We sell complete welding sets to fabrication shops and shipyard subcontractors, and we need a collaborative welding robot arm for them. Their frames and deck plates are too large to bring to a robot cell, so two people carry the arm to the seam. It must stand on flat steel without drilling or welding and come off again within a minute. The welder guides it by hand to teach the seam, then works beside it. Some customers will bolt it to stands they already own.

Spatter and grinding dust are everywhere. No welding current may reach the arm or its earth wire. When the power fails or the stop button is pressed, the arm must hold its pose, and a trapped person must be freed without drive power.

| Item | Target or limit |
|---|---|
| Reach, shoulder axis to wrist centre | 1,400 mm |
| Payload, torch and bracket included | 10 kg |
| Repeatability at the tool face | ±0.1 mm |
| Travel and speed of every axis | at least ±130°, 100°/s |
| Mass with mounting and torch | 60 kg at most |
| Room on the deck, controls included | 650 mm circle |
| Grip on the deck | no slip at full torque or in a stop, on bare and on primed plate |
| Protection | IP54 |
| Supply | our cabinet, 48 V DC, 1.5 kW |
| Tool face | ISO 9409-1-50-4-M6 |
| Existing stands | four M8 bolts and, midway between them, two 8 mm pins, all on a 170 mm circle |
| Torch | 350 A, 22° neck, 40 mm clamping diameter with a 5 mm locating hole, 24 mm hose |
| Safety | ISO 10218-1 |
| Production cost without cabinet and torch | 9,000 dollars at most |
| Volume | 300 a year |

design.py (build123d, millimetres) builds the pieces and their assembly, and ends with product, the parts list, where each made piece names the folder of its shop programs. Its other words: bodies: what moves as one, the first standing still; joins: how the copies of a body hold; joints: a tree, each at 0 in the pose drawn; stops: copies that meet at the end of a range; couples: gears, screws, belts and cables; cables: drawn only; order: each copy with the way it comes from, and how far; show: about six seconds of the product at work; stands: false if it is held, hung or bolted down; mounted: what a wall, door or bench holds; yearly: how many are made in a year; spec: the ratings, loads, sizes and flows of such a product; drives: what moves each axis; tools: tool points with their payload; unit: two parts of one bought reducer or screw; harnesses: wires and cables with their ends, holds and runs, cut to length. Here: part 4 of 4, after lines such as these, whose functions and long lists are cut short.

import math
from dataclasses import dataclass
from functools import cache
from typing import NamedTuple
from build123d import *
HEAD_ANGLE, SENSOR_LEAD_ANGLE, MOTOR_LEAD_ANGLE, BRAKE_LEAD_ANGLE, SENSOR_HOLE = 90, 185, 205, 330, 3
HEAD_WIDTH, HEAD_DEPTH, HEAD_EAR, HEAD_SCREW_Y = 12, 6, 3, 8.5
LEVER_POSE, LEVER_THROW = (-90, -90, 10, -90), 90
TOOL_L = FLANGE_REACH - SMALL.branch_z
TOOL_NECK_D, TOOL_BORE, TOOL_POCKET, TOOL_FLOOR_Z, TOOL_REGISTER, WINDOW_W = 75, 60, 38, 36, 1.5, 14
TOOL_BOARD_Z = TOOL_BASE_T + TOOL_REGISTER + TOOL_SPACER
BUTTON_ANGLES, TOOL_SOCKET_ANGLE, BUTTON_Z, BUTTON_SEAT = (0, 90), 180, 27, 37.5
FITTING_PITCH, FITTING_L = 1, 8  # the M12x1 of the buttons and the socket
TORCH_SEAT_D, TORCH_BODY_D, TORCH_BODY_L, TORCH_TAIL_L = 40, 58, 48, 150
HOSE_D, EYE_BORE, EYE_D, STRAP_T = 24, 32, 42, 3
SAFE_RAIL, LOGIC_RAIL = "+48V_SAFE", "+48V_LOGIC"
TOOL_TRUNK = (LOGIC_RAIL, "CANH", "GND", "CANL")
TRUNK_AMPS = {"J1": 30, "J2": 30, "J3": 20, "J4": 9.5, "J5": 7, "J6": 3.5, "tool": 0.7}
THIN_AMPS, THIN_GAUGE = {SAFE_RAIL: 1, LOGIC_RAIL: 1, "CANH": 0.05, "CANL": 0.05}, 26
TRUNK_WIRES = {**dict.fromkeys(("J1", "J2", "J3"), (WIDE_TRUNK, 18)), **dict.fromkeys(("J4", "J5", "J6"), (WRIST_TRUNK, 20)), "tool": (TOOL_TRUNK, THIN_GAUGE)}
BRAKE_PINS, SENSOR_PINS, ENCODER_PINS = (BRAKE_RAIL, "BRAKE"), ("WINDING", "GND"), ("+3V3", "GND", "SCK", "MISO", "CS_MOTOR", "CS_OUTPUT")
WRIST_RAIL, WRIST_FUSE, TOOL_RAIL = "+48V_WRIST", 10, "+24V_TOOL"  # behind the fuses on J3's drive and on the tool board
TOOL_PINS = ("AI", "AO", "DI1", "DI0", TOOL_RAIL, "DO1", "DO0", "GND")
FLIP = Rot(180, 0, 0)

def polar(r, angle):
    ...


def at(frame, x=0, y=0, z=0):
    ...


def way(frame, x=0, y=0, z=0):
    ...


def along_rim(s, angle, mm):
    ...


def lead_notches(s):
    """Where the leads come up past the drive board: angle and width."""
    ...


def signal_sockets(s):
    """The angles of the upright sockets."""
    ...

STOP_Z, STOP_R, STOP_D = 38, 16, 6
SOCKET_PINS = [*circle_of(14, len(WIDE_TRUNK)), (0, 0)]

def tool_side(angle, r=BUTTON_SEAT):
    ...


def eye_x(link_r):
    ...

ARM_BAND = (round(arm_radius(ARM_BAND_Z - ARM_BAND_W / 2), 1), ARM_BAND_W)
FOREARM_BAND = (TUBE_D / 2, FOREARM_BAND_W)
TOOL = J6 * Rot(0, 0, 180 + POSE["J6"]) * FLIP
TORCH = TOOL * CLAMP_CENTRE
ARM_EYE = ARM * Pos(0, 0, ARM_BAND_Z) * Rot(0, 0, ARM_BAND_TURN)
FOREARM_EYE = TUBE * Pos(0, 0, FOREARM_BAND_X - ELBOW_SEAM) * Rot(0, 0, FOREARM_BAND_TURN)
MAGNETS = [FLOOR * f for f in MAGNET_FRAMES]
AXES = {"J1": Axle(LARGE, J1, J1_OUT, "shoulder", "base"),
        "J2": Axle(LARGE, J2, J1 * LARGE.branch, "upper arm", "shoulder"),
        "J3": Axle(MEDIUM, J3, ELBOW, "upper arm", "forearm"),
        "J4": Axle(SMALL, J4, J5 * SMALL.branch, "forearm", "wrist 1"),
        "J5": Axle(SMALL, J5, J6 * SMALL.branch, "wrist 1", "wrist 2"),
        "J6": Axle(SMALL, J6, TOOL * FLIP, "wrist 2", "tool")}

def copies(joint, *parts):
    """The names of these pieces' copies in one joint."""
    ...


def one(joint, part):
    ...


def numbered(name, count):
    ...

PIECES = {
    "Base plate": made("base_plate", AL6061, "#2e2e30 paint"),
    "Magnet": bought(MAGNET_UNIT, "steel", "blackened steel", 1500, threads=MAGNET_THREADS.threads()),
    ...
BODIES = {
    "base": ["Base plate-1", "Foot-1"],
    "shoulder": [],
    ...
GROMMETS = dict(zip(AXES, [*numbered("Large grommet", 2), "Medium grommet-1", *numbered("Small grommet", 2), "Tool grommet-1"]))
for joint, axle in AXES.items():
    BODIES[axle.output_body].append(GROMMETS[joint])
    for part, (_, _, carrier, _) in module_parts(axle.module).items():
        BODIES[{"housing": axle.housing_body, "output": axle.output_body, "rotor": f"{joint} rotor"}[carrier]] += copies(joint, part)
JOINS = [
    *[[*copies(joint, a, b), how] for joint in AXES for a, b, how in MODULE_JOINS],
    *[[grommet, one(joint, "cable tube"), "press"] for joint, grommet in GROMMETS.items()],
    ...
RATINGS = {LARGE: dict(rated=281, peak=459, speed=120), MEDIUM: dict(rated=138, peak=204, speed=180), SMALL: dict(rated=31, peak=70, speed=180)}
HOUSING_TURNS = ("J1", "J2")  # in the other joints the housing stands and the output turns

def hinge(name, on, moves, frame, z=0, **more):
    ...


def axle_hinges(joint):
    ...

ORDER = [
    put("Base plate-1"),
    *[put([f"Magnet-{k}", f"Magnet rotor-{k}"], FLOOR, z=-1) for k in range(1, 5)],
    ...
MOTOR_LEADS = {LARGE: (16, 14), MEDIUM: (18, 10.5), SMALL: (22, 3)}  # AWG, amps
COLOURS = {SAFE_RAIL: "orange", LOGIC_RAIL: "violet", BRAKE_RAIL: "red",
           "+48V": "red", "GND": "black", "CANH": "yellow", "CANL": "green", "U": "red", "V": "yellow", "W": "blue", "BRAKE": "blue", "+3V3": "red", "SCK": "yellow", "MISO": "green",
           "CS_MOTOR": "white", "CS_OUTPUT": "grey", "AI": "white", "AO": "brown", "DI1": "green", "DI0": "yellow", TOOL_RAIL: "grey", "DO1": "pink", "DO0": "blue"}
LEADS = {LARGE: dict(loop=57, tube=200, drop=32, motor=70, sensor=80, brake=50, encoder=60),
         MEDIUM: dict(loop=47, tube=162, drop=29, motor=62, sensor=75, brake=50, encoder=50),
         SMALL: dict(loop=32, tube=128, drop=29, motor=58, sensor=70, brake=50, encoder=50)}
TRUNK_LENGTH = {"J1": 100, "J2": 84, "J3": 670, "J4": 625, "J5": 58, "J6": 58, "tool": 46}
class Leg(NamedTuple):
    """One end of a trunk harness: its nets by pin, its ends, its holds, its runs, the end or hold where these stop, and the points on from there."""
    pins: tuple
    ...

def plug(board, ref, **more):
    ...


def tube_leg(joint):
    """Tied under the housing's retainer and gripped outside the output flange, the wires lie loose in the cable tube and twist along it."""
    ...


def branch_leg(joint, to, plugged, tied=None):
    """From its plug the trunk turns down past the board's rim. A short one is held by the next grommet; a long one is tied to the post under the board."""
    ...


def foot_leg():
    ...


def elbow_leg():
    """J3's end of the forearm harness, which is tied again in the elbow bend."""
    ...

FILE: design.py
def tool_leg():
    return Leg(TOOL_TRUNK, {"plug": plug("Tool board-1", "J1", after="@J6 output")}, {}, [], "plug", [at(TOOL, 0, -6, TOOL_FLOOR_Z - 5), at(TOOL, z=TOOL_BOARD_Z)])


def trunk(to, near, far, after):
    """The harness that brings the rails and CAN to a joint's drive, or to the tool board. In the long links it wears a braid."""
    (nets, gauge), legs = TRUNK_WIRES[to], {"in": near, "out": far}
    ends, holds = ({f"{side} {name}": spec for side, leg in legs.items() for name, spec in getattr(leg, field).items()} for field in ("ends", "holds"))
    runs = [[f"{side} {step}" if isinstance(step, str) else step for step in run] for side, leg in legs.items() for run in leg.runs]
    span = [f"in {near.last}", TRUNK_LENGTH[to], *near.onward, *far.onward[::-1], f"out {far.last}"]
    runs.append({"via": span, "cover": "braid"} if to in ("J3", "J4") else span)
    wires, renamed = [], {("J4", "+48V"): f"{WRIST_RAIL}>+48V", ("tool", LOGIC_RAIL): f"{LOGIC_RAIL}>+48V"}
    for net in dict.fromkeys(nets):
        pins = [[f"{side} {next(iter(leg.ends))}.{k + 1}" for k, name in enumerate(leg.pins) if name == net] for side, leg in legs.items()]
        size, amps = (THIN_GAUGE, THIN_AMPS[net]) if net in THIN_AMPS else (gauge, TRUNK_AMPS[to] / nets.count(net))
        kind = "silicone twisted pair" if net in ("CANH", "CANL") else "silicone"
        wires += [[renamed.get((to, net), net), *pair, f"AWG{size} {kind} {COLOURS[net]}", amps] for pair in zip(*pins)]
    if "in earth" in ends:
        wires.append(["PE", f"in socket.{len(SOCKET_PINS)}", "in earth.1", "AWG16 silicone green-yellow"])
    return {"name": f"Trunk to {to}", "after": after, "ends": ends, "holds": holds, "wires": wires, "runs": runs}


def lead(name, unit, mouth, board, ref, length, points, nets, wire, amps, after, **more):
    """The wires that a bought unit comes with; they leave along the z of its mouth."""
    return {"name": name, "after": after, "ends": {"unit": {"on": unit, "by": "lead", "at": at(mouth), "out": way(mouth, z=1), "row": way(mouth, y=1)}, "plug": plug(board, ref, **more)},
            "runs": [["unit", length, *points, "plug"]],
            "wires": [[net, f"unit.{k}", f"plug.{k}", f"{wire} {COLOURS.get(net, 'white')}", amps] for k, net in enumerate(nets, 1)]}


def joint_leads(joint):
    """The leads stand up through the board's notches as it goes in; the thin ones are then plugged from above."""
    s, f = AXES[joint][:2]
    board, after, rim, outward = one(joint, "drive board"), f"@{joint} drive", s.board_d / 2, Rot(0, 90, 0)
    motor, brake, head = (f * Rot(0, 0, angle) for angle in (MOTOR_LEAD_ANGLE, BRAKE_LEAD_ANGLE, HEAD_ANGLE))
    sensor, winding = f * Rot(0, 0, SENSOR_LEAD_ANGLE), Pos(s.lead_r, 0, s.stator_z + s.stator[2])
    gauge, amps = MOTOR_LEADS[s]

    def over(notch, socket, mm=0):
        angle = along_rim(s, lead_notches(s)[notch][0], mm)
        return [at(f, *polar(rim - 0.5, angle), s.board_z), at(f, *polar(rim - 3.5, (angle + signal_sockets(s)[socket]) / 2), s.board_z + 15)]

    return [lead(f"{joint} motor", one(joint, "stator"), motor * winding, board, "J3", LEADS[s]["motor"],
                 [at(motor, s.lead_r, 0, s.brake_z + 2), at(motor, rim, 0, s.board_z)], "UVW", f"AWG{gauge} silicone", amps, after, fitted_in_place=True),
            lead(f"{joint} thermistor", one(joint, "stator"), sensor * winding, board, "J6", LEADS[s]["sensor"],
                 [at(sensor, s.lead_r, 0, s.brake_z + 2), *over("motor", "sensor", -s.lead_hole / 2)], SENSOR_PINS, "AWG30 PTFE", 0.01, after, fitted_in_place=True),
            lead(f"{joint} brake", one(joint, "brake"), brake * Pos(s.brake_d / 2, 0, s.encoder_z - 3) * outward, board, "J4", LEADS[s]["brake"],
                 over("brake", "brake"), BRAKE_PINS, "AWG26 PTFE", 0.17, after),
            lead(f"{joint} encoder", one(joint, "reading head"), head * Pos(s.encoder.motor_ring[1] / 2 + 1 + HEAD_DEPTH, 0, s.encoder_z + 4) * outward, board, "J5", LEADS[s]["encoder"],
                 over("encoder", "encoder"), ENCODER_PINS, "AWG30 PTFE", 0.05, after)]


def tool_lead(unit, angle, ref, length, turns, nets, amps, **more):
    return lead(f"{unit} leads", unit, TOOL * tool_side(angle, BUTTON_SEAT - FITTING_L) * FLIP, "Tool board-1", ref, length,
                [at(TOOL, *polar(20, turn), BUTTON_Z + 3) for turn in turns], nets, "AWG28 PTFE", amps, "Light ring gasket-2", **more)


HARNESSES = [
    trunk("J1", foot_leg(), tube_leg("J1"), GROMMETS["J1"]),
    trunk("J2", branch_leg("J1", "J2", "@J2 output"), tube_leg("J2"), GROMMETS["J2"]),
    trunk("J3", branch_leg("J2", "J3", "@J2 drive", "Collar-1"), branch_leg("J3", "J3", "@J3 drive", one("J3", "head screw")), one("J3", "head screw")),
    trunk("J4", elbow_leg(), branch_leg("J4", "J4", "@J4 drive", one("J4", "head screw")), GROMMETS["J3"]),
    trunk("J5", tube_leg("J4"), branch_leg("J5", "J5", "@J4 output"), GROMMETS["J4"]),
    trunk("J6", tube_leg("J5"), branch_leg("J6", "J6", "@J5 output"), GROMMETS["J5"]),
    trunk("tool", tube_leg("J6"), tool_leg(), GROMMETS["J6"]),
    *[harness for joint in AXES for harness in joint_leads(joint)],
    tool_lead("Button-1", BUTTON_ANGLES[0], "J3", 70, (25, 80), ("BUTTON1", "GND"), 0.01, keyed="label"),
    tool_lead("Button-2", BUTTON_ANGLES[1], "J4", 66, (105, 140), ("BUTTON2", "GND"), 0.01, keyed="label"),
    tool_lead("Tool socket-1", TOOL_SOCKET_ANGLE, "J2", 75, (210, 260, 310), TOOL_PINS, 1, fitted_in_place=True)]

TORCH_HOSE = {"d": HOSE_D, "finish": "black rubber", "through": [
    ["tool", at(TORCH, z=-TORCH_TAIL_L), way(TORCH, z=-1)],
    ["wrist 2", [200, 180, 1446], [-0.8, 0.6, -0.1]],
    ["wrist 2", [104, 245, 1375], [-0.55, 0.2, -0.8]],
    ["wrist 1", [-17, 275, 1192], [-0.75, 0, -0.65]],
    ["forearm", at(FOREARM_EYE, eye_x(FOREARM_BAND[0])), way(FOREARM_EYE, z=-1)],
    ["forearm", [-452, 270, 843], [-0.15, 0.3, -0.95]],
    ["upper arm", [-365, 375, 648], [0.7, 0.1, -0.7]],
    ["upper arm", at(ARM_EYE, eye_x(ARM_BAND[0])), way(ARM_EYE, z=-1)],
    ["shoulder", [-45, 270, 300], [0.1, -0.4, -0.9]],
    ["shoulder", [-42, 180, 250], [0.1, -1, 0.2]],
    ["shoulder", [37, 86, 332], [0.9, -0.4, 0]],
    ["shoulder", [112, 36, 235], [0.1, 0, -1]],
    ["base", [150, 85, 40], [0.3, 0.5, -0.8]],
    ["base", [110, 235, HOSE_D / 2], [-0.7, 0.7, 0]],
    ["base", [-200, 205, HOSE_D / 2], [-1, -0.15, 0]],
    ["base", [-420, 200, HOSE_D / 2], [-1, 0, 0]]]}

APPROACH, DEPART = (-13.8, 77.5, 12.3, 88.3, -9.7, 10), (40.6, 75.4, 15.6, 85.5, 28, -30.3)
WELD = [(-13.8, 83.7, 14.6, 96.8, -9.7, 10), (-2.1, 79.1, 24.9, 103.9, -1.5, 1.5), (11.9, 77.3, 28.9, 106.2, 8.4, -8.4),
        (26.7, 78.2, 26.6, 102.9, 18.8, -19.2), (40.6, 81.7, 18, 94.2, 28, -30.3)]


def move(angles, seconds, **more):
    return {"move": dict(zip(AXES, angles)), "seconds": seconds, **more}


SHOW = [{"move": {"lever 3": -LEVER_THROW - LEVER_POSE[2]}, "seconds": 0.5}, move(APPROACH, 1.3), move(WELD[0], 0.4),
        *[move(angles, 0.6, steady=True) for angles in WELD[1:]], move(DEPART, 0.4), move([0] * 6, 1.3)]

product = {
    "name": "Collaborative welding arm, 1400 mm, on a magnetic base",
    "yearly": 300,
    "pieces": PIECES,
    "bodies": BODIES,
    "joins": JOINS,
    "joints": [*[h for joint in AXES for h in axle_hinges(joint)],
               *[hinge(f"lever {k}", "base", f"lever {k}", frame, STOP_Z, range=[-LEVER_THROW - turn, LEVER_THROW - turn], holds_by=[f"Magnet-{k}", f"Magnet rotor-{k}"])
                 for k, (frame, turn) in enumerate(zip(MAGNETS, LEVER_POSE), 1)]],
    "stops": [{"joint": f"lever {k}", "at": end - turn, "between": [f"Magnet rotor-{k}", f"Magnet-{k}"]} for k, turn in enumerate(LEVER_POSE, 1) for end in (-LEVER_THROW, LEVER_THROW)],
    "couples": [{"follows": f"{joint} rotor", "drive": joint, "ratio": a.module.ratio * (1 if joint in HOUSING_TURNS else -1),
                 "between": copies(joint, "wave generator", "flexspline"), "unit": True} for joint, a in AXES.items()],
    "drives": [{"joint": joint, "by": copies(joint, "stator", "rotor"), **RATINGS[a.module], "brake": True} for joint, a in AXES.items()],
    "tools": [{"on": "Tool flange-1", "at": at(TOOL, z=TOOL_L), "payload_kg": 10}],  # the torch and its bracket are 2 kg of it
    "harnesses": HARNESSES,
    "cables": [TORCH_HOSE],
    "order": ORDER,
    "show": SHOW,
    "stands": False,
    "mounted": numbered("Magnet", 4),  # they cling to a steel deck and are not bolted
    # 40 kg of arm; the magnetic base (10 kg) and the torch with its bracket (2 kg) are estimates.
    "spec": {"grams": 52000, "volts": 48, "watts": 1500, "ip": 54, "mates": [["Tool flange-1", "PCD 50"], ["Foot-1", "PCD 170"]]},
}
